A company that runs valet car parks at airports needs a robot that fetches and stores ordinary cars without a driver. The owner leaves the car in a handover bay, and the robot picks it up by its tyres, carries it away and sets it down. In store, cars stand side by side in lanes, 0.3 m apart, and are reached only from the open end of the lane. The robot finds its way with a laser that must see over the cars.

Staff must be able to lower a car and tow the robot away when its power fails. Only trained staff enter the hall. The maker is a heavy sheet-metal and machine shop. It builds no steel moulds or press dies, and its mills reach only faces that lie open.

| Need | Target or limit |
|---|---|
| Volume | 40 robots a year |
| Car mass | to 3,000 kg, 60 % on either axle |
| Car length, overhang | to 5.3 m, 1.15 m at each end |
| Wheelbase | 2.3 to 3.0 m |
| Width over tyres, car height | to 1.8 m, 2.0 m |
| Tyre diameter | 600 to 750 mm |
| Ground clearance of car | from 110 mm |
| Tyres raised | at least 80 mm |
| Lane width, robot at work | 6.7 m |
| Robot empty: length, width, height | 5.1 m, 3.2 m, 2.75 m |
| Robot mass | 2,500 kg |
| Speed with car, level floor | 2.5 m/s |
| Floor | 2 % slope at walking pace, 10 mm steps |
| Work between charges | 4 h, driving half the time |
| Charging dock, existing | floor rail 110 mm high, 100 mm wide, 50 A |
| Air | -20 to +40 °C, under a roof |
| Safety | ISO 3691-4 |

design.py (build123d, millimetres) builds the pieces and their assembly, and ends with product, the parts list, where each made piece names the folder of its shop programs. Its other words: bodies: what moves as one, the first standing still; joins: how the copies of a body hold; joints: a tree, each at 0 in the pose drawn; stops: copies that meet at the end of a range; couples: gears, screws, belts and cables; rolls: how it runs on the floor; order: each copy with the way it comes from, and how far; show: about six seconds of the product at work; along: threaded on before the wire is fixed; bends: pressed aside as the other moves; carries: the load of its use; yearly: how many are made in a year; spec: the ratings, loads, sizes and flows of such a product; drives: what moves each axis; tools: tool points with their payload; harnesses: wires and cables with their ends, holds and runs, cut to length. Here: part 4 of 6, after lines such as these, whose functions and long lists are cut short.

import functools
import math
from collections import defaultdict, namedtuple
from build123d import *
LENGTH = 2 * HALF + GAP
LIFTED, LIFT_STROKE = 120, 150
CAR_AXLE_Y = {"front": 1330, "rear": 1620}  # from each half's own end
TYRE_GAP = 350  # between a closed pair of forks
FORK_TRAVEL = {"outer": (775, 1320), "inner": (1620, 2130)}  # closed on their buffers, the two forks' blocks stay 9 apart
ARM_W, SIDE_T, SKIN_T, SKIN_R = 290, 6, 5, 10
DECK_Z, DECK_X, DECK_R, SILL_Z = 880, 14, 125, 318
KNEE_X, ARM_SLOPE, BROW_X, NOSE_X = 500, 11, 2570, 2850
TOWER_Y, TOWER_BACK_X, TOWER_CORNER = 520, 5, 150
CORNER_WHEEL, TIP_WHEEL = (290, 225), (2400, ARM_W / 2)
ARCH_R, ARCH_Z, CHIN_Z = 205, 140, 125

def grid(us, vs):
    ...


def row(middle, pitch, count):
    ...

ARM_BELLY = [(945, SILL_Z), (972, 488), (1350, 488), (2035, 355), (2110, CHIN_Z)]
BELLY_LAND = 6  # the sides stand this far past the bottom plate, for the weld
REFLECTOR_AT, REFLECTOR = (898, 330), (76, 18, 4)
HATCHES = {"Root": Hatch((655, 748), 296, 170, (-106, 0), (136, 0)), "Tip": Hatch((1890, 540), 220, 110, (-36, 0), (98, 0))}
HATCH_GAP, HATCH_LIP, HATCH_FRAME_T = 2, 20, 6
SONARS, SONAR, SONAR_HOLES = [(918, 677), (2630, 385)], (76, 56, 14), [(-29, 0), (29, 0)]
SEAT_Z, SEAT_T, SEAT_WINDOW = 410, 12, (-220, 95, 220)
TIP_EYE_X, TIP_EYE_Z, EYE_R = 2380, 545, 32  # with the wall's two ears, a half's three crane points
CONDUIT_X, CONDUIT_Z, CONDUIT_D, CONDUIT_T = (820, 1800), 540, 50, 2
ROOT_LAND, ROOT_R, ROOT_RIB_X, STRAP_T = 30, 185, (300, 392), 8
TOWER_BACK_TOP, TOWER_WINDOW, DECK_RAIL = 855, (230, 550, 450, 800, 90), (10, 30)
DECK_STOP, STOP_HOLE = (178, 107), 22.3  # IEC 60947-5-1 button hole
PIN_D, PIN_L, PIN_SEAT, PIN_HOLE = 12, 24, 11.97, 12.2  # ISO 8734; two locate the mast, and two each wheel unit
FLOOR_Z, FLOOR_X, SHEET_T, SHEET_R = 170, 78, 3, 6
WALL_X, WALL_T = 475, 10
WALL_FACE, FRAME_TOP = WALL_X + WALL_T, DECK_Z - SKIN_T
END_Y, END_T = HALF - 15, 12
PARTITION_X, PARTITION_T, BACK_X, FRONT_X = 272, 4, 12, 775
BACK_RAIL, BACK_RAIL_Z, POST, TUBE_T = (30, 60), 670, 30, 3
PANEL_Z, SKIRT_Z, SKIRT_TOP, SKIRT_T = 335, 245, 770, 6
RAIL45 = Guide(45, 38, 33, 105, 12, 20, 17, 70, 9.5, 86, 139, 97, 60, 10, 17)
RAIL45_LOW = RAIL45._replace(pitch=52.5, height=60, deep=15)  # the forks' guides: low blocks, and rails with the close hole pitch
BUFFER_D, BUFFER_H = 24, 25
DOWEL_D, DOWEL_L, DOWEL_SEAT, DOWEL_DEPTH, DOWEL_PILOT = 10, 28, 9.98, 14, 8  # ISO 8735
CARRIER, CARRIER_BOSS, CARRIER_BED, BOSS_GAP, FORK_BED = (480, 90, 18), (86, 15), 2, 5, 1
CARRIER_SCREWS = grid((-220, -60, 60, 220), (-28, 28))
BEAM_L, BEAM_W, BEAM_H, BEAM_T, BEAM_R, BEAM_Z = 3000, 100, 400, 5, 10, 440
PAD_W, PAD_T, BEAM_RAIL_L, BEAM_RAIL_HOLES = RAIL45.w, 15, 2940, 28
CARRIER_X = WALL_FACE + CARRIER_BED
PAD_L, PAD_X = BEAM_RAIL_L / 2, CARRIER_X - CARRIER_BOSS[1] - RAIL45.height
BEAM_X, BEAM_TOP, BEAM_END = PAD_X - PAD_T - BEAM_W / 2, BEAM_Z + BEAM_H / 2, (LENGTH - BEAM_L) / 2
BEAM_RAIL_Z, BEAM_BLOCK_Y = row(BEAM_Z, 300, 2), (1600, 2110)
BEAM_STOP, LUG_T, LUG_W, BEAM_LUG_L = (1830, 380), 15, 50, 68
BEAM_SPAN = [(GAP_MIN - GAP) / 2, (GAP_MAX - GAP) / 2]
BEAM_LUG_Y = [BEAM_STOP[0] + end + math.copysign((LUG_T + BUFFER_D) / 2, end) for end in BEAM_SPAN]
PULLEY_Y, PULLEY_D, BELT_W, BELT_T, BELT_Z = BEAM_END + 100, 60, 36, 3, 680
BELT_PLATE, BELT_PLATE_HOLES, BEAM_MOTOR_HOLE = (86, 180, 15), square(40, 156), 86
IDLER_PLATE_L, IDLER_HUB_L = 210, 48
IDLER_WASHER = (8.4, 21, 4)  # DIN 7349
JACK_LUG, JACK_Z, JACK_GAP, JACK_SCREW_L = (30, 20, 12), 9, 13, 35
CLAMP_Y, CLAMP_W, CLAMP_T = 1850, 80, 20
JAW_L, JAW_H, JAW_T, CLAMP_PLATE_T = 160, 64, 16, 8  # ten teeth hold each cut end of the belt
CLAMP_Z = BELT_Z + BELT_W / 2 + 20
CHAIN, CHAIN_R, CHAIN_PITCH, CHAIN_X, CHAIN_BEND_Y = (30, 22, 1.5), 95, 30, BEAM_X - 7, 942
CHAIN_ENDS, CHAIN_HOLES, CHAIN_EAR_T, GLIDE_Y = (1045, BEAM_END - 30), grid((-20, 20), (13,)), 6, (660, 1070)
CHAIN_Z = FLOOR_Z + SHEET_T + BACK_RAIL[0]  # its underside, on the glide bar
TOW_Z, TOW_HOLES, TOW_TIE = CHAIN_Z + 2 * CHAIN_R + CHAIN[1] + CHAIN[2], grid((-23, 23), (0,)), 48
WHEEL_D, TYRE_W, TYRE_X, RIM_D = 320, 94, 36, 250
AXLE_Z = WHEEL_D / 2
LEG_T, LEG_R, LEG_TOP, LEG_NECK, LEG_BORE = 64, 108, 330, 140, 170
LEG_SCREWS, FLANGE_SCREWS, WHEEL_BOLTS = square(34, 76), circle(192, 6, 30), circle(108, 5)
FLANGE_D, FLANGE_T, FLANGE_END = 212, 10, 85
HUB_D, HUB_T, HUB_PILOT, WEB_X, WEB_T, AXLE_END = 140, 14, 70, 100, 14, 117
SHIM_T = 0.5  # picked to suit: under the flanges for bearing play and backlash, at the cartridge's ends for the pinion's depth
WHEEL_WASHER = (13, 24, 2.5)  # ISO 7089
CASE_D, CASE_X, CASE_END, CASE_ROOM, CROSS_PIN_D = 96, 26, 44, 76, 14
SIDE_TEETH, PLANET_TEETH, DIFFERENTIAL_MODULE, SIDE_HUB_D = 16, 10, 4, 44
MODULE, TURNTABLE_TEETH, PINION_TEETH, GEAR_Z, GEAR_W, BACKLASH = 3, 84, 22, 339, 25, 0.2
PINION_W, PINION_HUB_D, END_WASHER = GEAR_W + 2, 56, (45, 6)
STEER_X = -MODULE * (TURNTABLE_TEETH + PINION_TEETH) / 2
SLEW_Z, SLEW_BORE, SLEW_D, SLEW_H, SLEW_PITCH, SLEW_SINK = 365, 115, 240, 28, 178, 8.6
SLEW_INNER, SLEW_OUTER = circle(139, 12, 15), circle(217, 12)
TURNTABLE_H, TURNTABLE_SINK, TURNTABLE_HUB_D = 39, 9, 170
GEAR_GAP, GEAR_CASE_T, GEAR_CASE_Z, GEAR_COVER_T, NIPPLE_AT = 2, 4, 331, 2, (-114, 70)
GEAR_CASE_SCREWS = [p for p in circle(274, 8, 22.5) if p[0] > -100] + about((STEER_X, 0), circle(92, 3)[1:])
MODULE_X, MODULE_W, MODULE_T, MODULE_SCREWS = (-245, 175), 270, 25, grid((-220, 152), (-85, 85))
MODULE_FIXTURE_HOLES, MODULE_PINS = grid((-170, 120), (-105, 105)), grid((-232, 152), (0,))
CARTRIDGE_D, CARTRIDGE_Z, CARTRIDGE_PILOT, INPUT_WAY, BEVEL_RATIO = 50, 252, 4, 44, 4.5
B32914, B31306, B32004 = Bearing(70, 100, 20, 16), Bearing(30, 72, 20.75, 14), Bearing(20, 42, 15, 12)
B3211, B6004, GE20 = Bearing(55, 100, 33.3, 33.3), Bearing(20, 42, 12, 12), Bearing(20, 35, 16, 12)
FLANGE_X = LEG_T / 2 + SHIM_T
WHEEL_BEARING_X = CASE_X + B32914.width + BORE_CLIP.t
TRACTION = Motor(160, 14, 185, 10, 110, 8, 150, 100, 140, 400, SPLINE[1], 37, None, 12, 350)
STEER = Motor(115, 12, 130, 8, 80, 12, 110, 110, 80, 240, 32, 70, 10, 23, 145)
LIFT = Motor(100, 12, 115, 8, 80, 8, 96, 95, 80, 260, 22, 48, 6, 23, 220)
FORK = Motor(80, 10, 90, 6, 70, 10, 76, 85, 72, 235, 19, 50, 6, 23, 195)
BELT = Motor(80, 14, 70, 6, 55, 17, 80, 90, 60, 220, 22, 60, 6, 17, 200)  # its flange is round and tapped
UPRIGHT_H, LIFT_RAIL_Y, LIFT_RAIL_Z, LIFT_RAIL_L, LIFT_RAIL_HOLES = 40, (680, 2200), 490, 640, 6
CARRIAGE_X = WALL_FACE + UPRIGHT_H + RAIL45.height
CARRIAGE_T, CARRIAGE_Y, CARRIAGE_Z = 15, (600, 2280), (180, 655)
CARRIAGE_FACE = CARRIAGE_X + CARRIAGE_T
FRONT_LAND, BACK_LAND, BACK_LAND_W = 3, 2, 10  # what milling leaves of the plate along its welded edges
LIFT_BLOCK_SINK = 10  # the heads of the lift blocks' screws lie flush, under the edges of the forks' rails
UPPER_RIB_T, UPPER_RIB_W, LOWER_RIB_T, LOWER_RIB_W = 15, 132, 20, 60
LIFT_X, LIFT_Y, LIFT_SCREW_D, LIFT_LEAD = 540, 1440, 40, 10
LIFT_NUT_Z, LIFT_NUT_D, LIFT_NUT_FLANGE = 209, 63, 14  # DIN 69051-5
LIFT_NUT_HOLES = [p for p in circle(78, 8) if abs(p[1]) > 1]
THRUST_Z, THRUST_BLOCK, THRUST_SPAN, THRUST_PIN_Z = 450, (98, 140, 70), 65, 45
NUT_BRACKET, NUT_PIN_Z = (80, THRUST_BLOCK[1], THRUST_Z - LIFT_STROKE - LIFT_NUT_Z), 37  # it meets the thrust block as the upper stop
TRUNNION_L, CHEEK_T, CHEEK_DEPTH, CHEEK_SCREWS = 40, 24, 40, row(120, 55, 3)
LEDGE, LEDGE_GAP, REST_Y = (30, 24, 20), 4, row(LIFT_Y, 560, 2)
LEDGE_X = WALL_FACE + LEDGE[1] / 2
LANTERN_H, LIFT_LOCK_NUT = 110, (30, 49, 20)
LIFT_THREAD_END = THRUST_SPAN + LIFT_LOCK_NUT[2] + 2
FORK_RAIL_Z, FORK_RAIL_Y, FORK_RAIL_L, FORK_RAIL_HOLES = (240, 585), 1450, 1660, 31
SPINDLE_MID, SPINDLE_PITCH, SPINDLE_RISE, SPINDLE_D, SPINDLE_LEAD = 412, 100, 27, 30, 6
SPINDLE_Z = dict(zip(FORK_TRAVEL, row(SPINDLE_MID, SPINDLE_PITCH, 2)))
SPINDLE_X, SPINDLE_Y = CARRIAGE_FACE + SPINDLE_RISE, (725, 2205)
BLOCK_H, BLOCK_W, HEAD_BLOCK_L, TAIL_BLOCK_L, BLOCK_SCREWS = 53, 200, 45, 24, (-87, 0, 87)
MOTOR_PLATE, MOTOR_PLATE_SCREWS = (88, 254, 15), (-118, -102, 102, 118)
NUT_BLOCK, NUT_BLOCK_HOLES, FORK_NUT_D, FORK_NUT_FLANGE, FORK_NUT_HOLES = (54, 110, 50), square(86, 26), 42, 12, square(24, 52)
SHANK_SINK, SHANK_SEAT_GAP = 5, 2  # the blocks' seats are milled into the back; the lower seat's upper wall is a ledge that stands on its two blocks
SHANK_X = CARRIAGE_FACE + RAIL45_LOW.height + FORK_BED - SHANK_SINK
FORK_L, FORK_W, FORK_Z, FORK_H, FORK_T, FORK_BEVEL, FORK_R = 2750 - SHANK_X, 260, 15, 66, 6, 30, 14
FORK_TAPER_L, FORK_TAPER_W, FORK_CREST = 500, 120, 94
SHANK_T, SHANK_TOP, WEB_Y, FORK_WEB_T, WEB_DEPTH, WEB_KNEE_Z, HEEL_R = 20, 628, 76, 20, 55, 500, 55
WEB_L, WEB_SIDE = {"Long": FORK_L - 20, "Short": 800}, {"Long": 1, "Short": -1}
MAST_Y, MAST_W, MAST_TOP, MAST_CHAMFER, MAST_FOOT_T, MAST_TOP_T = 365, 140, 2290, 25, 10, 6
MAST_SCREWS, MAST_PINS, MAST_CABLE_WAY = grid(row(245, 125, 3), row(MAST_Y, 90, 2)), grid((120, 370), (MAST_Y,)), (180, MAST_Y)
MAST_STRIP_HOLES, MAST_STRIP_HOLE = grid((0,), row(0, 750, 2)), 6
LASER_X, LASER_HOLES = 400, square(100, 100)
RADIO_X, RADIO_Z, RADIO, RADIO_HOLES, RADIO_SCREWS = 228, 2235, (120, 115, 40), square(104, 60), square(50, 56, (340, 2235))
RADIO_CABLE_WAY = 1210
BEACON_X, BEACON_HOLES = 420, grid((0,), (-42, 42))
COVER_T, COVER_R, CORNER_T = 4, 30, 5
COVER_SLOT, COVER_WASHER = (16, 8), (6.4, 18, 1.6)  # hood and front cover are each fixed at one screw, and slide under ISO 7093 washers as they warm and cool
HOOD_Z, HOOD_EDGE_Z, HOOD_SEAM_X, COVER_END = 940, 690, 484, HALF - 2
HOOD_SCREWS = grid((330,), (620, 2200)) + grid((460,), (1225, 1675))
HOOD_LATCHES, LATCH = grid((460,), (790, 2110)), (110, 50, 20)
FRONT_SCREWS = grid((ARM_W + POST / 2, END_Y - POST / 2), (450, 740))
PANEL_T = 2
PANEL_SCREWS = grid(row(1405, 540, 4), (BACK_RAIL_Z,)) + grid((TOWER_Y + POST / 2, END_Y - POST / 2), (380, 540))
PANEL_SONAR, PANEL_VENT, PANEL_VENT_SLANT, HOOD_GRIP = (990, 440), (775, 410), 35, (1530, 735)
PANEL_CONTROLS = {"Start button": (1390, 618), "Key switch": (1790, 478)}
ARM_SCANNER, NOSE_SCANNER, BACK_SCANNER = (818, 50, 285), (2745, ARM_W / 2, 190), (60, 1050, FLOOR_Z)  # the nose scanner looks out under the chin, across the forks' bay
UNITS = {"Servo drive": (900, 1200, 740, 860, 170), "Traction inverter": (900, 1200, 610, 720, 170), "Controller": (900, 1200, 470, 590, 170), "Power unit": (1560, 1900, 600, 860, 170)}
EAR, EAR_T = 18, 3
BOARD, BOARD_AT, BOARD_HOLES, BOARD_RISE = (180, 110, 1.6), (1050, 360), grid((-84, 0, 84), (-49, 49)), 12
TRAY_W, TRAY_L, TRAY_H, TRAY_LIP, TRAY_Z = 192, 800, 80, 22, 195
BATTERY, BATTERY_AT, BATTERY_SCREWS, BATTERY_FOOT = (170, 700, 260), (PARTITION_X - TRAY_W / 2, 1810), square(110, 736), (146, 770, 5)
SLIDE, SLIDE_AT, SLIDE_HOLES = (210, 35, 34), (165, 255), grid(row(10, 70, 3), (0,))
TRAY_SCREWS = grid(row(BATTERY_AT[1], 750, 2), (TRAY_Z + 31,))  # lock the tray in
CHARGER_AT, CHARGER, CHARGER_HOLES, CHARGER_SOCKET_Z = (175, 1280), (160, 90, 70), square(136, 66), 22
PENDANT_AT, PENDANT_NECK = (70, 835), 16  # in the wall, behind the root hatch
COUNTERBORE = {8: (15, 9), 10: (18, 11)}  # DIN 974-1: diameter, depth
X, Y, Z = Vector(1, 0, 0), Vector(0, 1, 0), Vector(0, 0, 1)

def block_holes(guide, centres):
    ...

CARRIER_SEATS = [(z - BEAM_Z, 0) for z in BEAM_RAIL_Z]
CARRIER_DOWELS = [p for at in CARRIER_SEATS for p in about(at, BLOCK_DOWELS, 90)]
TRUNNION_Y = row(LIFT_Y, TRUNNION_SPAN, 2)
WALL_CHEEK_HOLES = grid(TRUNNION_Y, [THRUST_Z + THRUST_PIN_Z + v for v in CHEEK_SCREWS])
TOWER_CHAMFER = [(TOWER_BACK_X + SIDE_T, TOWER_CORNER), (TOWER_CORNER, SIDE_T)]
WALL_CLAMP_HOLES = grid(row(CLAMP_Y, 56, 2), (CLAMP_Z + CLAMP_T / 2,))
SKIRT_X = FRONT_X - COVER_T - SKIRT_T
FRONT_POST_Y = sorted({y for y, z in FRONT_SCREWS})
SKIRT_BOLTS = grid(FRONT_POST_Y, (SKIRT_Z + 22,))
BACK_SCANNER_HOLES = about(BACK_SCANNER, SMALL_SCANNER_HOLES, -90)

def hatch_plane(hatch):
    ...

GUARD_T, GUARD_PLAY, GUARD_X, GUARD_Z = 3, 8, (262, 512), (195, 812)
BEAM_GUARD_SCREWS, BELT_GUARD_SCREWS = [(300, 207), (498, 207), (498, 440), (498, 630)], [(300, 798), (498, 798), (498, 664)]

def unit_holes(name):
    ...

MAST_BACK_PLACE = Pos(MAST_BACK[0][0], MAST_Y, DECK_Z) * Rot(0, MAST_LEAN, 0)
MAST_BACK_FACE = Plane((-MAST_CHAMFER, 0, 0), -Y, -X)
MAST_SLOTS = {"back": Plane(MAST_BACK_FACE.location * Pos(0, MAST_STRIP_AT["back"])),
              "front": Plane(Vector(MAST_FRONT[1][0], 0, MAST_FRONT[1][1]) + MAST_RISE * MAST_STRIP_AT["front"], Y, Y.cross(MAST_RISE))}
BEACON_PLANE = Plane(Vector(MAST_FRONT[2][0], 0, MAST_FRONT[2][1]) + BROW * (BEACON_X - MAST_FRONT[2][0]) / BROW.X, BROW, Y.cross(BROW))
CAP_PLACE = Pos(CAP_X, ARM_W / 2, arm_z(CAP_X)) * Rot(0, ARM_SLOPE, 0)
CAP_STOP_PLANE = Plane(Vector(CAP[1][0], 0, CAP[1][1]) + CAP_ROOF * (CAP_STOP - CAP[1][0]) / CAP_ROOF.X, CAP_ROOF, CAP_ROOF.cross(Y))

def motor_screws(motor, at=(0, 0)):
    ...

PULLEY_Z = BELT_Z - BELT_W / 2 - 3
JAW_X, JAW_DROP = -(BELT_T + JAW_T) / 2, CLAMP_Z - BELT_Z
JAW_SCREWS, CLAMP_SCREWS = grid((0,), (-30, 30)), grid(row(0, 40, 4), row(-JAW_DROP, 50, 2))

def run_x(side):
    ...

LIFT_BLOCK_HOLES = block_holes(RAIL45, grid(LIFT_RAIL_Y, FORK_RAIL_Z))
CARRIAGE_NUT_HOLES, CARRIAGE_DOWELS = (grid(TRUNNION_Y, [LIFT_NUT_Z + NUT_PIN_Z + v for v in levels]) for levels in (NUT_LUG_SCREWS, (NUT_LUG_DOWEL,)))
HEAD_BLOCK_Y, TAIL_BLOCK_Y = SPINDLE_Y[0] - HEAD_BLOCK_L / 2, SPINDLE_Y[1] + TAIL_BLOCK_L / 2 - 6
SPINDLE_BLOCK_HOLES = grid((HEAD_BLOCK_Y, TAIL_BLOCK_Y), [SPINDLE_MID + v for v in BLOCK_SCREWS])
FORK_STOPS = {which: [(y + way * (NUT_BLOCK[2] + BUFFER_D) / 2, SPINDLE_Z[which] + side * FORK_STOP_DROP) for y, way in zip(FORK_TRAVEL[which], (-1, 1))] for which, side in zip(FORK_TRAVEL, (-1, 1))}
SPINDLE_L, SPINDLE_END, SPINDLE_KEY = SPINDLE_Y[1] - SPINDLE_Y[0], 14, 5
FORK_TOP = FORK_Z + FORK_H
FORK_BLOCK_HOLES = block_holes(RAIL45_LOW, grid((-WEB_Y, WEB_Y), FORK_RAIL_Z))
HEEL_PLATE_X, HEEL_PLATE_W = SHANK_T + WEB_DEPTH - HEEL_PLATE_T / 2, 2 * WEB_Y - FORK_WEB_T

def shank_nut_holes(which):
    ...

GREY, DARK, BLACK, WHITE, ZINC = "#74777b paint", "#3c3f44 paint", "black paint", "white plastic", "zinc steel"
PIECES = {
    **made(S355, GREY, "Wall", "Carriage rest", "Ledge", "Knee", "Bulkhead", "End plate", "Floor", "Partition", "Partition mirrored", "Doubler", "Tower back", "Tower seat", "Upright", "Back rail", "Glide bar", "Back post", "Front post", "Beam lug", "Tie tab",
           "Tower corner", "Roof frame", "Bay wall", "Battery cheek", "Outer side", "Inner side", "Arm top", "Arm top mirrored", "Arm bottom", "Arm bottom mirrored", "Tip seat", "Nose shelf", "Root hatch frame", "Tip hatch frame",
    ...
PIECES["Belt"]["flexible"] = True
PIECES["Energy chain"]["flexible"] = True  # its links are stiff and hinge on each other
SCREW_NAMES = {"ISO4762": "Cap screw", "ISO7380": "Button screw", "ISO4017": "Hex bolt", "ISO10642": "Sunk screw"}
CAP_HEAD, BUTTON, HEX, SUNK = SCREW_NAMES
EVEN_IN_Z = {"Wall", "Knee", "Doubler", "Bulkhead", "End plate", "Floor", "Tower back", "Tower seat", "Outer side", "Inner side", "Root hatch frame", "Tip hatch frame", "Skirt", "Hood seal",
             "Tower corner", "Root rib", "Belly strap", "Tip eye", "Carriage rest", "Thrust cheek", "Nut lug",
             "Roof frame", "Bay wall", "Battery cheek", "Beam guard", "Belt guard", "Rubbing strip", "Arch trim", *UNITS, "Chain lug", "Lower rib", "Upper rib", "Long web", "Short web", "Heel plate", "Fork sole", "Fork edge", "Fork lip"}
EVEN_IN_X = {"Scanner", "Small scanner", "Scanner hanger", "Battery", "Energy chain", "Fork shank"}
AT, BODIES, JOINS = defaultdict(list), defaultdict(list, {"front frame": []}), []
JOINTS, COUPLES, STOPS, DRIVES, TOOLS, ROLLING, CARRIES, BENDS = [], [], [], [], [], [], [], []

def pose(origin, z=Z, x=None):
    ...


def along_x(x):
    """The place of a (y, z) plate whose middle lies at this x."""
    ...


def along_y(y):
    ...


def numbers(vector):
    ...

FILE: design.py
class Bench:
    """A sub-assembly, laid out in the front half's coordinates; for the rear half everything is mirrored."""

    def __init__(self, name, body, rear=False, origin=(0, 0, 0), flip=False):
        self.name, self.body, self.rear, self.origin, self.flip, self.steps = name, body, rear, Vector(origin), flip, []

    def aside(self, name, body=None, origin=None, flip=False):
        return Bench(f"{self.name} {name}", body or self.body, self.rear, self.origin if origin is None else origin, flip)

    def on(self, body):
        """The same bench, for copies of another body."""
        other = Bench(self.name, body, self.rear, self.origin, self.flip)
        other.steps = self.steps
        return other

    def way(self, v):
        v = Vector(v)
        return Vector(v.X, -v.Y if self.rear != self.flip else v.Y, v.Z)

    def point(self, p):
        return self.way(p) + Vector(self.origin.X, LENGTH - self.origin.Y if self.rear else self.origin.Y, self.origin.Z)

    def copy(self, piece, at, body=None):
        plane = Plane(at)
        x, z = self.way(plane.x_dir), self.way(plane.z_dir)
        if self.rear != self.flip:
            x, z = -x if piece in EVEN_IN_X else x, -z if piece in EVEN_IN_Z else z
            piece += " mirrored" * (f"{piece} mirrored" in PIECES)
        AT[piece].append(Plane(self.point(plane.origin), x, z).location)
        name = f"{piece}-{len(AT[piece])}"
        BODIES[body or self.body].append(name)
        return name

    def step(self, names, way=None, travel=100, **more):
        self.steps.append({"put": list(names), **({"from": numbers(self.way(way)), "travel": travel} if way else {}), **more})
        return names

    def by_way_of(self, *moves):
        """The last step's way in, from its place outward, where it isn't straight."""
        self.steps[-1] = {"put": self.steps[-1]["put"], "path": [numbers(self.way(move)) for move in moves]}

    def put(self, piece, at, way=None, travel=100, body=None, **joins):
        name = self.copy(piece, at, body)
        self.step([name], way, travel)
        JOINS.extend([name, other, kind] for kind, others in joins.items() for other in others)
        return name

    def unit(self, pieces, at, way, travel=100):
        """The parts of a bought unit, {piece: body}, in one step."""
        return self.step([self.copy(piece, at, body) for piece, body in pieces.items()], way, travel)

    def screws(self, standard, d, length, face, points, body=None):
        """Screws whose heads bear on the face, a place whose z points out of the work."""
        piece = f"{SCREW_NAMES[standard]} M{d}x{length}"
        PIECES[piece] = {"bought": f"{standard} M{d}x{length}", **({"finish": ZINC} if standard == BUTTON else {})}
        return self.step([self.copy(piece, face * Pos(u, v), body) for u, v in points], Plane(face).z_dir, length + 2)

    def rivet_nuts(self, d, sheet, face, points):
        names = self.step([self.copy(f"Rivet nut M{d}", face * Pos(u, v)) for u, v in points], Plane(face).z_dir, 20)
        JOINS.extend([name, sheet, "crimp"] for name in names)

    def pins(self, host, face, points, piece="Locating pin", travel=PIN_L):
        """face: where their free ends lie."""
        names = self.step([self.copy(piece, face * Pos(u, v)) for u, v in points], Plane(face).z_dir, travel)
        JOINS.extend([name, host, "press"] for name in names)

    def beds(self, piece, places, host):
        names = self.step([self.copy(piece, at) for at in places], in_place="poured")
        JOINS.extend([name, host, "glue"] for name in names)

    def cover_screws(self, length, face, points):
        self.step([self.copy("Cover sleeve", face * Pos(u, v, -COVER_T)) for u, v in points], Plane(face).z_dir, 10)
        self.step([self.copy("Cover washer", face * Pos(u, v)) for u, v in points], Plane(face).z_dir, 10)
        self.screws(BUTTON, 6, length, face * Pos(0, 0, COVER_WASHER[2]), points)

    def fit(self, other, way=None, travel=100, **more):
        self.steps.append({"group": other.name, "steps": other.steps})
        self.step([f"@{other.name}"], way, travel, **more)

    def joint(self, name, kind, on, moves, at, axis, span=None, **more):
        JOINTS.append({"name": name, "type": kind, "on": on, "moves": moves, "at": numbers(self.point(at)), "axis": numbers(self.way(axis)), **({"range": span} if span else {}), **more})

    def gearmotor(self, name, m, at, rotor, turn=0):
        parts = self.step([self.copy(f"{name} motor", at), self.copy(f"{name} output", at * Rot(0, 0, turn), rotor)], Plane(at).z_dir)
        self.screws(CAP_HEAD, m.screw, MOTOR_SCREW_L[m], at * Pos(0, 0, m.flange_t), motor_screws(m))
        return parts

    def buffers(self, face, points):
        names = self.step([self.copy("Buffer", face * Pos(u, v)) for u, v in points], Plane(face).z_dir, 30)
        self.screws(CAP_HEAD, 10, 35, face * Pos(0, 0, BUFFER_H), points)
        return names

    def rail(self, piece, g, count, at, length):
        name = self.put(piece, at, Plane(at).z_dir, 60)
        self.screws(CAP_HEAD, g.screw, length, at * Pos(0, 0, g.h - g.sink), grid(row(0, g.pitch, count), (0,)))
        return name


MOTOR_SCREW_L = {TRACTION: 30, STEER: 22, LIFT: 30 + LANTERN_H, FORK: 25}
OVER = Rot(180, 0, 0)


def behind(points):
    """The same points, seen from the plate's other side."""
    return [(u, -v) for u, v in points]


def half_frame(half, named):
    b = half.aside("weldment")
    named["wall"] = wall = b.put("Wall", along_x(WALL_X + WALL_T / 2))
    for y in LIFT_RAIL_Y:
        b.put("Upright", pose((WALL_FACE, y, LIFT_RAIL_Z), X, Z), X, weld=[wall])
    for y in TRUNNION_Y:
        b.put("Ledge", pose((LEDGE_X, y, THRUST_Z - LEDGE_GAP), Z, Y), X, weld=[wall])
    named["rest"], _ = [b.put("Carriage rest", along_y(y) * Pos(WALL_FACE, CARRIAGE_Z[0] - LOWER_RIB_T), X, weld=[wall]) for y in REST_Y]
    knee = b.put("Knee", Pos(WALL_FACE, 0, SEAT_Z + SEAT_T / 2), X, weld=[wall])
    named["beam lugs"] = [b.put("Beam lug", pose((WALL_X, y, BEAM_STOP[1]), Y, -X), -X, weld=[wall]) for y in BEAM_LUG_Y]
    bulkhead = b.put("Bulkhead", along_y(TOWER_Y - SIDE_T / 2), -X, weld=[wall])
    floor = b.put("Floor", Pos(0, 0, FLOOR_Z + SHEET_T / 2), -X, weld=[wall, bulkhead])
    b.put("Glide bar", pose((CHAIN_X, GLIDE_Y[0], CHAIN_Z - BACK_RAIL[0] / 2), Y, Z), Z, weld=[floor])
    tie_tabs(b, named, wall=wall, bulkhead=bulkhead, floor=floor)
    doubled = b.aside("partition")
    partition = doubled.put("Partition", Pos(), weld=[wall, bulkhead, floor])
    doubled.put("Doubler", along_x(PARTITION_X + PARTITION_T + SHEET_T / 2), X, 250, weld=[partition])
    doubled.put("Roof frame", Pos(0, 0, FRAME_TOP + SIDE_T / 2), Z, weld=[partition])
    b.fit(doubled, -X, 300)
    for piece, y in zip(("Battery cheek", "Bay wall"), row(BATTERY_AT[1], TRAY_L + 2 * SLIDE[2] + SHEET_T, 2)):
        b.put(piece, along_y(y), -X, 300, weld=[floor, partition])
    tie_tabs(b, named, partition=partition)
    rail = b.put("Back rail", pose((BACK_X + BACK_RAIL[0] / 2, TOWER_Y, BACK_RAIL_Z), Y, -X), -X, weld=[bulkhead])
    end = b.put("End plate", along_y(END_Y + END_T / 2), Y, weld=[wall, floor, partition, rail])
    posts = {}
    for y, other in ((TOWER_Y + POST / 2, bulkhead), (END_Y - POST / 2, end)):
        posts["back", y] = b.put("Back post", pose((BACK_X + POST / 2, y, PANEL_Z + 10), Z, -X), -X, weld=[rail, other])
    seat = b.put("Tower seat", Pos(0, 0, SEAT_Z + SEAT_T / 2), -Y, weld=[wall, bulkhead])
    back = b.put("Tower back", along_x(TOWER_BACK_X + SIDE_T / 2), -X, weld=[bulkhead, seat])
    ledger = b.put("Deck rail", pose((TOWER_BACK_X + SIDE_T + DECK_RAIL[0] / 2, (TOWER_CORNER + TOWER_Y - SIDE_T) / 2, FRAME_TOP), Z, Y), Z, weld=[back, bulkhead])
    rib = b.put("Root rib", along_y(ARM_W - SIDE_T / 2), Z, 460, weld=[wall, seat])
    outer = b.put("Outer side", along_y(SIDE_T / 2), -Y, weld=[wall, seat, knee])
    start, chord = Vector(TOWER_CHAMFER[0]), Vector(TOWER_CHAMFER[1]) - Vector(TOWER_CHAMFER[0])
    corner = b.put("Tower corner", pose(start, chord.cross(Z), chord) * Pos(0, 0, SIDE_T / 2), chord.cross(Z).normalized(), weld=[seat, outer, back])
    for name, hatch in HATCHES.items():
        b.put(f"{name} hatch frame", along_y(SIDE_T + HATCH_FRAME_T / 2) * hatch_plane(hatch).location, Y, weld=[outer])
    bottom = b.put("Arm bottom", Pos(), -Z, weld=[outer, wall])
    tip = b.put("Tip seat", Pos(*TIP_WHEEL, SEAT_Z + SEAT_T / 2), Y, weld=[outer])
    shelf = b.put("Nose shelf", Pos(*NOSE_SCANNER) * Pos(0, 0, SKIN_T / 2), Y, weld=[outer])
    inner = b.put("Inner side", along_y(ARM_W - SIDE_T / 2), Y, weld=[wall, knee, bottom, tip, shelf])
    b.put("Belly strap", Pos(ARM_BELLY[1][0], ARM_INSIDE, ARM_BELLY[1][1] + BELLY_LAND + SKIN_T + STRAP_T / 2), Z, 320, weld=[inner, bottom])
    b.put("Tip eye", along_x(TIP_EYE_X), Z, weld=[outer, inner, tip])
    mouths = [pose((x, ARM_INSIDE - CONDUIT_D / 2, CONDUIT_Z), out) for x, out in zip(CONDUIT_X, (-X, X))]
    conduit = b.put("Conduit", mouths[0] * OVER, Z, 320, weld=[inner])
    for y, other in zip(FRONT_POST_Y, (inner, end)):
        posts["front", y] = b.put("Front post", Pos(SKIRT_X - POST / 2, y, SKIRT_Z), X, weld=[other])
    tie_tabs(b, named, inner=inner, outer=outer, back=back)
    named["corner plates"] = [outer, back]
    b.put("Arm top", Pos(), X + Z, weld=[outer, inner, wall, bulkhead, partition, ledger, rib, corner])

    b.rivet_nuts(5, partition, along_x(PARTITION_X) * OVER, behind([p for name in UNITS for p in unit_holes(name)]))
    b.rivet_nuts(6, partition, along_x(PARTITION_X) * OVER, behind(TRAY_SCREWS))
    b.rivet_nuts(6, partition, Pos(0, 0, FRAME_TOP), HOOD_SCREWS + HOOD_LATCHES)
    b.rivet_nuts(5, floor, CHARGER_PLACE * OVER, CHARGER_HOLES)
    b.rivet_nuts(5, rail, along_x(BACK_X) * OVER, behind([p for p in PANEL_SCREWS if p[1] == BACK_RAIL_Z]))
    for (side, y), tube_copy in posts.items():
        if side == "back":
            b.rivet_nuts(5, tube_copy, along_x(BACK_X) * OVER, behind([p for p in PANEL_SCREWS if p[0] == y]))
        else:
            b.rivet_nuts(6, tube_copy, along_x(SKIRT_X), [p for p in FRONT_SCREWS + SKIRT_BOLTS if p[0] == y])
    if half.rear:
        b.rivet_nuts(5, floor, Pos(0, 0, FLOOR_Z) * OVER, behind(BACK_SCANNER_HOLES))
    for side, y in ((outer, SIDE_T / 2), (inner, ARM_W - SIDE_T / 2)):  # after painting
        b.put("Arch trim", along_y(y) * Pos(TIP_WHEEL[0], ARCH_Z), -Z, 250, glue=[side])
    b.put("Reflector", along_y(0) * Pos(*REFLECTOR_AT), -Y, 20, glue=[outer])
    for mouth, hatch in zip(mouths, HATCHES.values()):
        b.put("Conduit bush", mouth, press=[conduit])
        out = Plane(mouth).z_dir * 20
        b.by_way_of(out, -Y * 120, Vector(hatch.at[0] + 30, mouth.position.Y, hatch.at[1] - 5) - mouth.position - out, -Y * 200)
    return b


def tie_tabs(b, named, **plates):
    for name, (host, foot, out, run) in TIES.items():
        if host in plates:
            named["tie", name] = b.put("Tie tab", pose(foot, Vector(out).cross(run), out), out, 30, weld=[plates[host]])


RADIO_PLACE, BEACON_PLACE = pose((RADIO_X, MAST_Y, RADIO_Z), -X, Z), Pos(0, MAST_Y, 0) * BEACON_PLANE.location
MAST_SLOT_PLACES = (MAST_BACK_PLACE * MAST_SLOTS["back"].location, Pos(0, MAST_Y, 0) * MAST_SLOTS["front"].location)


def mast(half, named):
    b = half.aside("mast")
    foot = b.put("Mast foot", Pos(0, 0, DECK_Z + MAST_FOOT_T / 2))
    far = b.put("Mast side", along_y(MAST_Y + (MAST_W - SHEET_T) / 2), Y, weld=[foot])
    front = b.put("Mast front", Pos(0, MAST_Y, 0), -Y, 200, weld=[far])
    lid = b.put("Mast top", Pos(0, MAST_Y, MAST_TOP - MAST_TOP_T / 2), -Y, 200, weld=[far])
    tie_tabs(b, named, mast=far)
    near = b.put("Mast side", along_y(MAST_Y - (MAST_W - SHEET_T) / 2), -Y, weld=[foot, front, lid])
    named["mast welded"] = b.put("Mast back", MAST_BACK_PLACE, -X, weld=[far, near])
    b.rivet_nuts(5, near, along_y(MAST_Y - MAST_W / 2), RADIO_SCREWS)
    b.rivet_nuts(5, front, BEACON_PLACE, BEACON_HOLES)
    for sheet, place in zip((named["mast welded"], front), MAST_SLOT_PLACES):
        b.rivet_nuts(5, sheet, place, MAST_STRIP_HOLES)
    b.pins(foot, Pos(0, 0, DECK_Z + MAST_FOOT_T - PIN_L) * OVER, behind(MAST_PINS))
    at = Pos(LASER_X, MAST_Y, MAST_TOP)
    named["laser"], _ = b.unit({"Navigation laser": None, "Laser head": None}, at, Z)
    b.screws(CAP_HEAD, 5, 12, at * Pos(0, 0, 6), LASER_HOLES)
    bracket, radio_holes = b.put("Radio bracket", Pos(0, 0, RADIO_Z), -Y, 200), [(v, u) for u, v in RADIO_HOLES]
    b.rivet_nuts(5, bracket, RADIO_PLACE, radio_holes)
    b.screws(BUTTON, 5, 16, along_y(MAST_Y - MAST_W / 2 - SHEET_T), RADIO_SCREWS)
    named["radio"] = b.put("Radio", RADIO_PLACE, -X)
    b.screws(BUTTON, 5, 16, RADIO_PLACE * Pos(0, 0, 4), radio_holes)
    named["beacon"], _ = b.unit({"Beacon": None, "Sounder": None}, BEACON_PLACE, BEACON_PLANE.z_dir, 30)
    b.screws(BUTTON, 5, 16, BEACON_PLACE * Pos(0, 0, EAR_T), BEACON_HOLES)
    at = MAST_BACK_PLACE * MAST_BACK_FACE.location * Pos(0, RADIO_CABLE_WAY)
    b.put("Grommet", at, Plane(at).z_dir, 10)
    half.fit(b, Z)
    half.screws(CAP_HEAD, 10, 16, Pos(0, 0, FRAME_TOP) * OVER, behind(MAST_SCREWS))
    half.by_way_of(-Z * (FRAME_TOP - FLOOR_Z))


AXLE_PLACE, TWINS = pose((0, 0, AXLE_Z), X, Z), {"left": -X, "right": X}


def differential(leg, tag, sides, axle_bodies):
    """Gives the crown wheel and the cups of its bearings."""
    b, cups = leg.aside("differential", f"{tag} differential"), []
    planets = {f"{tag} {name} planet": way for name, way in (("upper", Z), ("lower", -Z))}
    crown = b.copy("Crown wheel", AXLE_PLACE)
    side_gears = [b.copy("Side gear", side, body) for side, body in zip(sides, axle_bodies)]
    planet_gears = [b.copy("Planet gear", pose((0, 0, AXLE_Z), way), body) for body, way in planets.items()]
    b.step([crown, *side_gears, *planet_gears])
    for side in sides:
        cup, cone = b.unit({"Case cup": leg.body, "Case cone": None}, side * Pos(0, 0, CASE_X + B32914.width) * OVER, Plane(side).z_dir)
        JOINS.append([cone, crown, "press"])
        cups.append(cup)
    leg.fit(b, X, 200)

    b.joint(f"{tag} wheel", "hinge", leg.body, b.body, (0, 0, AXLE_Z), X)
    for side, body in zip(sides, axle_bodies):
        b.joint(body, "hinge", b.body, body, (side * Pos(0, 0, CASE_X)).position, X)
    for (body, way), planet in zip(planets.items(), planet_gears):
        b.joint(body, "hinge", b.body, body, Z * AXLE_Z + way * CASE_X, way)
        COUPLES.append({"follows": body, "drive": axle_bodies[0], "ratio": SIDE_TEETH / PLANET_TEETH, "between": [planet, side_gears[0]], "unit": True})
    COUPLES.append({"follows": axle_bodies[1], "drive": body, "ratio": -PLANET_TEETH / SIDE_TEETH, "between": [side_gears[1], planet], "unit": True})
    return crown, cups


def hub_unit(leg, name, side, body, cup):
    """A bearing flange with its wheel bearing and axle; on a driven twin it also takes one cup of the differential."""
    b, out = leg.aside(f"{name} hub"), Plane(side).z_dir
    face, bearing = side * Pos(0, 0, FLANGE_X), side * Pos(0, 0, WHEEL_BEARING_X)
    flange = b.put("Bearing flange", face, press=[cup] if cup else [])
    outer, inner = b.unit({"Wheel bearing outer": None, "Wheel bearing inner": body}, bearing, -out, 60)
    JOINS.append([outer, flange, "press"])
    b.put("Bore circlip", bearing * OVER, -out, 30, snap=[flange])
    axle = b.put("Drive axle" if cup else "Axle", side, out, 80, body, press=[inner])
    b.put("Axle circlip", bearing * OVER, -out, 45, body, snap=[axle])
    leg.put("Flange shim", face * Pos(0, 0, -SHIM_T), out)
    leg.fit(b, out)  # on liquid sealant; a driven leg holds a grease fill
    leg.screws(CAP_HEAD, 8, 25, face * Pos(0, 0, FLANGE_T), FLANGE_SCREWS)


def wheel_unit(half, named, where, at, driven):
    b = half.aside(f"{where} unit", origin=(*at, 0))
    tag = f"{half.name} {where}"
    leg_body, pinion_body, input_body = (f"{tag} {part}" for part in ("leg", "pinion", "input"))
    sides, axle_bodies = [pose((0, 0, AXLE_Z), out, Z) for out in TWINS.values()], [f"{tag} {name} axle" for name in TWINS]

    leg = b.aside("leg", leg_body)
    housing = leg.put("Wheel leg", AXLE_PLACE)
    crown, cups = differential(leg, tag, sides, axle_bodies) if driven else (None, (None, None))
    for hub in zip(TWINS, sides, axle_bodies, cups):
        hub_unit(leg, *hub)
    turn = Rot(0, 0, TRACTION_TURN)
    if driven:
        leg.put("Cartridge shim", Pos(0, 0, CARTRIDGE_Z), Z)
        _, bevel = leg.unit({"Pinion cartridge": None, "Bevel pinion": input_body}, turn, Z, 130)
        leg.put("Cartridge shim", Pos(0, 0, LEG_TOP + CARTRIDGE_PILOT - SHIM_T), Z, 50)
    else:
        leg.put("Leg plug", Pos(0, 0, LEG_TOP), Z, 20, press=[housing])

    b.pins(b.put("Module plate", Pos(0, 0, SEAT_Z)), Pos(0, 0, SEAT_Z + SEAT_T - 2), MODULE_PINS)
    b.put("Grease nipple", Pos(b.way(NIPPLE_AT) + Z * SEAT_Z), Z, 10)  # on the same side of all four plates
    b.unit({"Slewing outer ring": None, "Slewing inner ring": leg_body}, Pos(0, 0, SLEW_Z), -Z)
    b.screws(CAP_HEAD, 8, 35, Pos(0, 0, SLEW_Z + SLEW_SINK) * OVER, SLEW_OUTER)
    turntable = b.put("Turntable", Pos(0, 0, LEG_TOP), -Z, body=leg_body)
    b.screws(CAP_HEAD, 8, 50, Pos(0, 0, LEG_TOP + TURNTABLE_SINK) * OVER, SLEW_INNER, leg_body)
    mesh = 180 / PINION_TEETH
    named[f"{where} steering"], _ = steer = b.gearmotor("Steering", STEER, steer_place(where), pinion_body, mesh - STEER_TURN[where])
    below = Pos(STEER_X, 0, GEAR_Z) * Rot(0, 0, mesh)
    pinion = b.put("Steering pinion", below, -Z, 70, pinion_body)  # slides on over its key, and the end plate clamps it to the shaft's collar, so that no force goes through the gearbox
    b.put("Pinion washer", below * OVER, -Z, 20, pinion_body)
    b.screws(SUNK, 10, 30, below * Pos(0, 0, -END_WASHER[1]) * OVER, [(0, 0)], pinion_body)
    rim_level = Pos(0, 0, GEAR_CASE_Z)
    b.put("Gear case", rim_level, -Z, 70)  # both its faces go on liquid sealant
    b.put("V-ring", rim_level, -Z, 20, leg_body, press=[turntable])
    b.put("Gear cover", rim_level, -Z, 20)
    b.screws(CAP_HEAD, 5, 65, rim_level * Pos(0, 0, -GEAR_COVER_T) * OVER, GEAR_CASE_SCREWS)
    b.fit(leg, -Z, 120)
    b.screws(CAP_HEAD, 12, 60, Pos(0, 0, LEG_TOP + TURNTABLE_H), LEG_SCREWS, leg_body)
    tyres = []
    for name, side, body in zip(TWINS, sides, axle_bodies):
        wheel, out = b.aside(f"{name} wheel", body), Plane(side).z_dir
        rim = wheel.put("Rim", side * Pos(0, 0, TYRE_X))
        tyres.append(wheel.put("Tyre", side * Pos(0, 0, TYRE_X), out, press=[rim]))
        b.fit(wheel, out)
        b.step([b.copy("Wheel washer", side * Pos(*p, WEB_X + WEB_T), body) for p in WHEEL_BOLTS], out, 30)
        b.screws(HEX, 12, 30, side * Pos(0, 0, WEB_X + WEB_T + WHEEL_WASHER[2]), WHEEL_BOLTS, body)

    b.joint(f"{tag} steering", "hinge", half.body, leg_body, (0, 0, SLEW_Z + SLEW_H / 2), Z, [-180, 180])
    b.joint(f"{tag} steering pinion", "hinge", half.body, pinion_body, (STEER_X, 0, SEAT_Z), Z)
    COUPLES.append({"follows": f"{tag} steering pinion", "drive": f"{tag} steering", "ratio": -TURNTABLE_TEETH / PINION_TEETH, "between": [pinion, turntable]})
    DRIVES.append({"joint": f"{tag} steering", "by": steer, "rated": 580, "peak": 850, "speed": 66, "brake": True})  # the brake holds the leg with 855 N m
    if driven:
        ROLLING.append([f"{tag} wheel", *tyres])
        b.put("Spline sleeve", turn, Z, body=input_body)
        named["traction"], _ = motor = b.gearmotor("Traction", TRACTION, Pos(0, 0, SEAT_Z) * turn, input_body)
        b.joint(f"{tag} bevel pinion", "hinge", leg_body, input_body, (0, 0, LEG_TOP - 40), Z)
        COUPLES.append({"follows": f"{tag} bevel pinion", "drive": f"{tag} wheel", "ratio": -BEVEL_RATIO, "between": [bevel, crown], "unit": True})
        DRIVES.append({"joint": f"{tag} wheel", "by": motor, "rated": 225, "peak": 560, "speed": 1075, "brake": True, "with": f"{tag} steering"})
    else:
        for side, body, tyre in zip(sides, axle_bodies, tyres):
            b.joint(body, "hinge", leg_body, body, (side * Pos(0, 0, WHEEL_BEARING_X + B3211.width / 2)).position, X)
            ROLLING.append([body, tyre])
    half.fit(b, -Z, 700)
    half.screws(CAP_HEAD, 12, 40, Pos(*at, SEAT_Z - MODULE_T) * OVER, MODULE_SCREWS)


TRACTION_TURN, STEER_TURN = 90, {"corner": 90, "tip": 180}
LIFT_PLACE = Pos(LIFT_X, LIFT_Y, THRUST_Z + THRUST_BLOCK[2] + LANTERN_H) * Rot(0, 0, -90)
BELT_PLACE, TOW_PLACE = Pos(BEAM_X, PULLEY_Y, BEAM_TOP) * OVER, Pos(CHAIN_X, CHAIN_ENDS[1], TOW_Z)


def steer_place(where):
    return Pos(STEER_X, 0, SEAT_Z) * Rot(0, 0, STEER_TURN[where])


def fork_motor_place(which):
    return pose((SPINDLE_X, CARRIAGE_Y[0] - MOTOR_PLATE[2], SPINDLE_Z[which]), -Y, -X)


def trunnions(b, host, piece, z):
    """Hangs the host between two cheeks or lugs."""
    for y, out in zip(TRUNNION_Y, (-Y, Y)):
        face = pose(Vector(LIFT_X, LIFT_Y, z) + out * THRUST_BLOCK[1] / 2, out)
        pin = b.put("Trunnion", face * Pos(0, 0, GE20.width), out, TRUNNION_L, press=[host])
        eye = b.aside(f"{piece.lower()} {y:.0f}")
        cheek = eye.put(piece, along_y(y) * Pos(LIFT_X, z))
        outer, inner = eye.unit({"Swivel outer": None, "Swivel inner": None}, face * Pos(0, 0, GE20.width / 2), -out, 20)
        JOINS.extend(([outer, cheek, "press"], [inner, pin, "press"]))
        b.fit(eye, out, 30)


def taper_bearing(b, name, housing, rotor, at, travel):
    """Presses the cup into its housing; gives the cone."""
    cup, cone = b.unit({f"{name} cup": None, f"{name} cone": rotor}, at, Plane(at).z_dir, travel)
    JOINS.append([cup, housing, "press"])
    return cone


def lift_drive(half, named):
    carriage, rotor = f"{half.name} carriage", f"{half.name} lift screw"
    for y in LIFT_RAIL_Y:
        half.rail("Lift rail", RAIL45, LIFT_RAIL_HOLES, pose((WALL_FACE + UPRIGHT_H, y, LIFT_RAIL_Z), X, Z), 40)
        for z in FORK_RAIL_Z:
            half.put("Large block", pose((WALL_FACE + UPRIGHT_H, y, z + LIFTED), X, Z), Z, 900 - z - LIFTED, carriage)

    b = half.aside("lift drive")
    at, turn = Pos(LIFT_X, LIFT_Y, THRUST_Z), Rot(0, 0, -90)
    housing = b.put("Thrust block", at)
    trunnions(b, housing, "Thrust cheek", THRUST_Z + THRUST_PIN_Z)
    lower = taper_bearing(b, "Lift", housing, rotor, at * Pos(0, 0, B31306.width) * OVER, 40)
    spindle, nut_at = b.aside("spindle", carriage), Pos(LIFT_X, LIFT_Y, LIFT_NUT_Z + LIFTED)
    screw, nut = spindle.step([spindle.copy("Ball screw", at * turn, rotor), spindle.copy("Ball nut", nut_at)])
    yoke = spindle.aside("yoke")
    bracket = yoke.put("Nut bracket", nut_at)
    trunnions(yoke, bracket, "Nut lug", LIFT_NUT_Z + LIFTED + NUT_PIN_Z)
    spindle.fit(yoke, Z, 280)
    spindle.screws(CAP_HEAD, 8, 30, nut_at * Pos(0, 0, -LIFT_NUT_FLANGE) * OVER, LIFT_NUT_HOLES)
    b.fit(spindle, -Z, 130)  # a sleeve through the empty upper seat backs the lower cone
    upper = taper_bearing(b, "Lift", housing, rotor, at * Pos(0, 0, THRUST_SPAN - B31306.width), 90)
    JOINS.extend([cone, screw, "press"] for cone in (lower, upper))
    b.put("Lift lock nut", at * Pos(0, 0, THRUST_SPAN), Z, 60, rotor)
    coupling = b.put("Lift coupling", at * Pos(0, 0, LIFT_THREAD_END + 3) * turn, Z, 60, rotor, clamp=[screw])
    b.put("Lantern", at * Pos(0, 0, THRUST_BLOCK[2]), Z)
    named["lift"], _ = motor = b.gearmotor("Lift", LIFT, LIFT_PLACE, rotor)
    JOINS.append([coupling, motor[1], "clamp"])
    half.fit(b, X, 200)
    half.screws(CAP_HEAD, 8, CHEEK_DEPTH + WALL_T, along_x(WALL_FACE + CHEEK_DEPTH), WALL_CHEEK_HOLES)  # tightened once the jack screws have set the ball screw parallel to the rails
    half.screws(CAP_HEAD, 12, 30, Pos(LEDGE_X, 0, THRUST_Z - 30) * OVER, behind(grid((0,), TRUNNION_Y)))

    joint, span = f"{half.name} lift", [-LIFTED, LIFT_STROKE - LIFTED]
    half.joint(joint, "slide", half.body, carriage, (LIFT_X, LIFT_Y, LIFT_RAIL_Z), Z, span)
    STOPS.append({"joint": joint, "at": span[1], "between": [bracket, housing]})
    half.joint(rotor, "hinge", half.body, rotor, (LIFT_X, LIFT_Y, THRUST_Z + THRUST_SPAN / 2), Z)
    COUPLES.append({"follows": rotor, "drive": joint, "ratio": -360 / LIFT_LEAD, "between": [screw, nut], "unit": True})
    DRIVES.append({"joint": joint, "by": motor, "rated": 30000, "peak": 45000, "speed": 25, "brake": True})


def fork(half, which, y):
    b = half.aside(f"{which} fork", f"{half.name} {which} fork", (SHANK_X, y, LIFTED), which == "inner")
    shank = b.put("Fork shank", along_x(SHANK_T / 2))
    webs = [b.put(f"{size} web", along_y(side * WEB_Y), X, weld=[shank]) for size, side in WEB_SIDE.items()]
    blade = b.put("Fork top", Pos(), X, 150, weld=[shank, *webs])
    heel = b.put("Heel plate", along_x(HEEL_PLATE_X), Z, weld=[blade, *webs])
    edge = b.put("Fork edge", Pos(0, 0, FORK_Z + FORK_H / 2), -Z, weld=[blade])
    lip = b.put("Fork lip", Pos(0, 0, FORK_Z + FORK_T) * along_y(FORK_W / 2 - 6.3), -Z, weld=[blade])
    b.put("Fork sole", Pos(0, 0, FORK_Z + FORK_T / 2), -Z, weld=[shank, *webs, heel, edge, lip])
    return b, shank, blade

def carriage(half, named):
    b = half.aside("carriage", f"{half.name} carriage", (0, 0, LIFTED))
    sheet = b.put("Carriage plate", along_x(CARRIAGE_X + CARRIAGE_T / 2))
    rib = b.put("Lower rib", Pos(CARRIAGE_X, 0, CARRIAGE_Z[0] - LOWER_RIB_T / 2), -Z, weld=[sheet])
    STOPS.append({"joint": f"{half.name} lift", "at": -LIFTED, "between": [rib, named["rest"]]})
    b.put("Upper rib", Pos(CARRIAGE_FACE + FRONT_LAND, 0, CARRIAGE_Z[1] - UPPER_RIB_T / 2), X, weld=[sheet])
    named["tie", "carriage"] = sheet

    places = dict(zip(FORK_TRAVEL, row(CAR_AXLE_Y[half.name], TYRE_GAP + FORK_W, 2)))
    s, parts = b.aside("spindles"), {}
    head = s.put("Head block", pose((CARRIAGE_FACE, HEAD_BLOCK_Y, SPINDLE_MID), Y))
    for which, y in places.items():
        rotor, slider = f"{half.name} {which} spindle", f"{half.name} {which} fork"
        at, nut_at = (pose((SPINDLE_X, v, SPINDLE_Z[which]), Y) for v in (SPINDLE_Y[0], y + NUT_BLOCK[2] / 2))
        first = taper_bearing(s, "Spindle", head, rotor, at * Pos(0, 0, -B32004.width), 30)
        one = s.aside(which, slider)
        screw, nut = one.step([one.copy("Lead screw", at * Rot(0, 0, 180), rotor), one.copy("Lead nut", nut_at)])
        nut_block = one.put("Nut block", nut_at * Pos(0, 0, -NUT_BLOCK[2] / 2), -Y, y - 550)
        one.screws(CAP_HEAD, 6, 25, nut_at * Pos(0, 0, FORK_NUT_FLANGE), FORK_NUT_HOLES)
        _, inner = one.unit({"Tail bearing outer": b.body, "Tail bearing inner": rotor}, at * Pos(0, 0, SPINDLE_L), Y, 30)
        one.put("Circlip", at * Pos(0, 0, SPINDLE_L + B6004.width), Y, 10, rotor, snap=[screw])
        s.fit(one, Y)  # a sleeve through the empty second seat backs the first cone
        second = taper_bearing(s, "Spindle", head, rotor, at * Pos(0, 0, B32004.width - HEAD_BLOCK_L) * OVER, 60)  # with the anvil on the screw's tail end
        JOINS.extend([cone, screw, "press"] for cone in (first, second, inner))
        s.put("Spindle lock nut", at * Pos(0, 0, -HEAD_BLOCK_L) * OVER, -Y, 50, rotor)
        coupling = s.put("Fork coupling", at * Pos(0, 0, -HEAD_BLOCK_L - 10) * Rot(0, 180, 0), -Y, 50, rotor, clamp=[screw])
        parts[which] = screw, nut, nut_block, coupling
    s.put("Tail block", pose((CARRIAGE_FACE, TAIL_BLOCK_Y, SPINDLE_MID), Y), Y, 40)  # its bearings float
    b.fit(s, X)
    b.screws(SUNK, 10, 30, along_x(CARRIAGE_X) * OVER, behind(SPINDLE_BLOCK_HOLES))
    at = pose((CARRIAGE_FACE, CARRIAGE_Y[0], SPINDLE_MID), -Y)
    b.put("Fork motor plate", at, -Y)
    b.screws(CAP_HEAD, 6, 30, at * Pos(0, 0, MOTOR_PLATE[2]), grid((-CARRIAGE_T / 2,), MOTOR_PLATE_SCREWS))
    for which, y in places.items():
        rotor, joint = f"{half.name} {which} spindle", f"{half.name} {which} fork"
        screw, nut, nut_block, coupling = parts[which]
        named[which], _ = motor = b.gearmotor("Fork", FORK, fork_motor_place(which), rotor)
        JOINS.append([coupling, motor[1], "clamp"])
        span = [end - y for end in FORK_TRAVEL[which]]
        b.joint(joint, "slide", b.body, joint, (SPINDLE_X, y, SPINDLE_Z[which]), Y, span)
        b.joint(rotor, "hinge", b.body, rotor, (SPINDLE_X, HEAD_BLOCK_Y, SPINDLE_Z[which]), Y)
        COUPLES.append({"follows": rotor, "drive": joint, "ratio": -360 / SPINDLE_LEAD, "between": [screw, nut], "unit": True})
        DRIVES.append({"joint": joint, "by": motor, "rated": 4500, "peak": 11000, "speed": 50, "brake": True})  # closes until it meets the tyre; the lift raises the car
        STOPS.extend({"joint": joint, "at": end, "between": [nut_block, buffer]} for end, buffer in zip(span, b.buffers(along_x(CARRIAGE_FACE), FORK_STOPS[which])))

    hung = half.aside("lift", b.body, b.origin)
    hung.steps = half.steps
    hung.fit(b)
    hung.by_way_of(X, Z * (2 - LIFTED), X * 60, Y * -27, X * 400)
    hung.screws(CAP_HEAD, 10, 20, along_x(CARRIAGE_FACE - LIFT_BLOCK_SINK), LIFT_BLOCK_HOLES)
    hung.screws(SUNK, 12, 30, along_x(CARRIAGE_FACE), CARRIAGE_NUT_HOLES)
    hung.pins(sheet, along_x(CARRIAGE_X + DOWEL_L - DOWEL_DEPTH), CARRIAGE_DOWELS, "Dowel", DOWEL_L + 2)
    for z in FORK_RAIL_Z:
        at = pose((CARRIAGE_FACE, FORK_RAIL_Y, z), X)
        blocks = [hung.copy("Fork block", pose((CARRIAGE_FACE, y + v, z), X), f"{half.name} {which} fork") for which, y in places.items() for v in (-WEB_Y, WEB_Y)]
        hung.rail("Fork rail", RAIL45_LOW, FORK_RAIL_HOLES, at, 35)
        for name, y in zip(blocks[::-1], sorted((y + v for y in places.values() for v in (-WEB_Y, WEB_Y)), reverse=True)):
            hung.step([name], -Y, y - CARRIAGE_Y[0] + 60)
    for which, y in places.items():
        tine, shank, blade = fork(half, which, y)
        hung.fit(tine, X, 200)
        hung.on(tine.body).beds("Fork bed", [pose((SHANK_X + SHANK_SINK, *at), X) for at in grid(row(y, 2 * WEB_Y, 2), FORK_RAIL_Z)], shank)
        face = Pos(0, y, 0) * along_x(SHANK_X + SHANK_T)
        hung.screws(CAP_HEAD, 10, 30, face, FORK_BLOCK_HOLES, tine.body)
        hung.screws(CAP_HEAD, 10, 35, face, shank_nut_holes(which), tine.body)
        TOOLS.append({"on": blade, "at": numbers(tine.point((1150, FORK_CREST, FORK_TOP))), "payload_kg": 750})
        CARRIES.append({"on": [blade], "newtons": 8830})  # half of the heavier axle of a 3 t car, which bears 60%


def belt_clamp(b):
    """Grips one run of the belt while the beam still lies on the bench; the front one also joins the belt's two ends."""
    side = -1 if b.rear else 1
    at = pose((run_x(side), CLAMP_Y, CLAMP_Z), Z, X * side)
    jaw, _ = b.unit({"Belt clamp": None, "Clamp plate": None}, at, Z, 60)
    b.screws(CAP_HEAD, 6, 25, at * along_x(BELT_T / 2 + CLAMP_PLATE_T), CLAMP_SCREWS)
    b.put("Long clamp arm" if b.rear else "Short clamp arm", Pos(WALL_X, CLAMP_Y, CLAMP_Z), Z, 30)
    b.screws(CAP_HEAD, 8, 35, at * Pos(JAW_X, 0, CLAMP_T), JAW_SCREWS)
    return jaw


def beam(named):
    b = Bench("beam", "beam")
    tube_copy = b.put("Beam", pose((BEAM_X, LENGTH / 2, BEAM_Z), -Y))
    ends = {name: Bench(name, "beam", name == "rear") for name in named}
    for z, way in zip(BEAM_RAIL_Z, (-Y, Y)):  # the two shoulders lie between the rails
        for y in row(LENGTH / 2, PAD_L, 2):
            b.put("Rail pad", pose((PAD_X - PAD_T, y, z), X, way), X, weld=[tube_copy])
    for name, end in ends.items():
        end.steps = b.steps
        end.put("Stop pad", pose((PAD_X - PAD_T, *BEAM_STOP), X), X, weld=[tube_copy])
        named[name]["tie", "beam"] = end.put("Chain lug", TOW_PLACE * Pos(0, 0, SIDE_T / 2), -Y, 200, weld=[tube_copy])
        named[name]["beam"] = tube_copy
    far, jack_y = ends["rear"], PULLEY_Y + IDLER_PLATE_L / 2
    far.put("Jack lug", pose((BEAM_X, jack_y + JACK_GAP + JACK_LUG[2] / 2, BEAM_TOP + JACK_Z), Y), Z, weld=[tube_copy])
    for end in ends.values():
        end.rivet_nuts(8, tube_copy, Pos(BEAM_X, PULLEY_Y, BEAM_TOP), BELT_PLATE_HOLES)
    for z in BEAM_RAIL_Z:
        b.rail("Beam rail", RAIL45, BEAM_RAIL_HOLES, pose((PAD_X, LENGTH / 2, z), X), 35)
    for name, end in ends.items():
        for y in BEAM_BLOCK_Y[::-1]:
            end.step([end.copy("Large block", pose((PAD_X, y, z), X), f"{name} frame") for z in BEAM_RAIL_Z], -Y, y - BEAM_END + 80)

    drive, lid = b.aside("drive"), Pos(BEAM_X, PULLEY_Y, BEAM_TOP)
    lid_top = lid * Pos(0, 0, BELT_PLATE[2])
    drive.put("Belt motor plate", lid)
    named["front"]["length"], _ = motor = drive.unit({"Belt motor": None, "Belt output": "drive pulley"}, BELT_PLACE, -Z)
    drive.screws(BUTTON, BELT.screw, 25, lid_top, motor_screws(BELT))
    wheel = drive.put("Drive pulley", Pos(BEAM_X, PULLEY_Y, PULLEY_Z), Z, 40, "drive pulley", clamp=[motor[1]])
    b.fit(drive, Z, 260)
    b.screws(CAP_HEAD, 8, 35, lid_top, BELT_PLATE_HOLES)
    named["front"]["beam built"] = far.put("Idler plate", lid, Z)
    far.step([far.copy("Washer", lid_top * Pos(*p)) for p in BELT_PLATE_HOLES], Z, 10)
    far.screws(HEX, 8, 35, lid_top * Pos(0, 0, IDLER_WASHER[2]), BELT_PLATE_HOLES)
    _, idler = far.step([far.copy("Idler hub", lid_top), far.copy("Idler pulley", Pos(BEAM_X, PULLEY_Y, PULLEY_Z), "idler")], Z)
    far.screws(CAP_HEAD, 12, 60, lid_top * Pos(0, 0, IDLER_HUB_L), [(0, 0)])
    far.screws(CAP_HEAD, 8, JACK_SCREW_L, pose((BEAM_X, jack_y + JACK_SCREW_L, BEAM_TOP + JACK_Z), Y), [(0, 0)])
    belt, = b.step([b.copy("Belt", Pos(BEAM_X, LENGTH / 2, BELT_Z))], in_place="wound")  # laid round both pulleys with the idler slid back
    clamps = [belt_clamp(end.on(f"{name} frame")) for name, end in ends.items()]

    b.joint("front length", "slide", "front frame", "beam", (BEAM_X, BEAM_BLOCK_Y[1], BEAM_Z), Y, BEAM_SPAN)
    b.joint("rear length", "slide", "beam", "rear frame", (BEAM_X, LENGTH - BEAM_BLOCK_Y[1], BEAM_Z), Y, BEAM_SPAN)
    b.joint("drive pulley", "hinge", "beam", "drive pulley", (BEAM_X, PULLEY_Y, BEAM_TOP), Z)
    far.joint("idler", "hinge", "beam", "idler", (BEAM_X, PULLEY_Y, BELT_Z), Z)
    COUPLES.append({"follows": "idler", "drive": "drive pulley", "between": [idler, wheel], "belt": belt})
    DRIVES.append({"joint": "front length", "by": motor, "rated": 3000, "peak": 5200, "speed": 100, "brake": True})  # the brake holds 2.6 kN between the halves
    return b, wheel, belt, clamps


def join_beam(half, named):
    """Screws the half to its blocks and to the arm of its belt clamp."""
    for y in BEAM_BLOCK_Y:
        at = pose((CARRIER_X, y, BEAM_Z), X, Z)
        carrier = half.put("Block carrier", at, X, 40)
        half.screws(CAP_HEAD, 10, 35, at * Pos(0, 0, CARRIER[2] - COUNTERBORE[10][1]), block_holes(RAIL45, CARRIER_SEATS))
        half.beds("Carrier bed", [at], named["wall"])
        half.screws(CAP_HEAD, 8, 20, at * Pos(0, 0, CARRIER[2] - COUNTERBORE[8][1]), CARRIER_SCREWS)
        # With all screws tight, each dowel's hole is drilled and reamed through carrier and block together
        half.pins(carrier, at * Pos(0, 0, DOWEL_L - DOWEL_DEPTH - CARRIER_BOSS[1]), CARRIER_DOWELS, "Dowel", 2 * DOWEL_L)
    half.screws(CAP_HEAD, 8, 25, along_x(WALL_FACE), WALL_CLAMP_HOLES)
    on_beam = half.on("beam")
    buffer, = on_beam.buffers(along_x(PAD_X), [BEAM_STOP])
    STOPS.extend({"joint": f"{half.name} length", "at": at, "between": [buffer, lug]} for at, lug in zip(BEAM_SPAN, named["beam lugs"]))
    chain = half.copy("Energy chain", Pos(CHAIN_X, CHAIN_BEND_Y, CHAIN_Z + CHAIN[1] / 2 + CHAIN_R))
    half.step([chain, on_beam.copy("Chain bracket", TOW_PLACE)], in_place="threaded")
    half.screws(CAP_HEAD, 5, 35, Pos(CHAIN_X, CHAIN_ENDS[0], FLOOR_Z + SHEET_T) * OVER, behind(CHAIN_HOLES))
    tow = on_beam.screws(BUTTON, 5, 12, TOW_PLACE * Pos(0, 0, SIDE_T), TOW_HOLES)
    half.by_way_of(Z * (HOOD_Z - TOW_Z))
    BENDS.append([chain, named["beam"]])
    named["chain in"] = tow[-1]
    face = END_Y + END_T
    for piece, out, points in (("Beam guard", X, BEAM_GUARD_SCREWS), ("Belt guard", Z, BELT_GUARD_SCREWS)):
        half.put(piece, along_y(face + GUARD_T / 2))
        half.by_way_of(Y * 20, out * 300)
        half.screws(BUTTON, 5, 12, along_y(face + GUARD_T) * OVER, behind(points))


SONAR_PLACES = [along_y(y) * Pos(*at) * Rot(0, 0, -ARM_SLOPE) * side for y, side, places in ((0, Pos(), SONARS), (ARM_W, OVER, SONARS[:1])) for at in places]  # the last one looks along the bay
PANEL_SONAR_PLACE = pose((BACK_X - PANEL_T, *PANEL_SONAR), -X)
NOSE_SCANNER_PLACE, BACK_SCANNER_PLACE = Pos(*NOSE_SCANNER) * Rot(0, 0, 90), Pos(*BACK_SCANNER) * Rot(0, 0, -90)
DECK_STOP_PLACE, CAP_STOP_PLACE = Pos(*DECK_STOP, DECK_Z), CAP_PLACE * CAP_STOP_PLANE.location
BATTERY_PLACE, BOARD_PLACE = Pos(*BATTERY_AT, TRAY_Z + SHEET_T), pose((PARTITION_X - BOARD_RISE, *BOARD_AT), -X, -Y)
CHARGER_PLACE, PENDANT_PLACE = Pos(*CHARGER_AT, FLOOR_Z), pose((WALL_FACE, *PENDANT_AT), X)
CONTROL_PLACES = {name: pose((BACK_X - PANEL_T, *at), -X) for name, at in PANEL_CONTROLS.items()}


def stop_button(b, at, panel):
    up = Plane(at).z_dir
    body, _ = b.unit({"Stop button": None, "Stop head": None}, at, up, 50)
    b.put("Button nut", at * Pos(0, 0, -panel) * OVER, -up, 45)
    return body
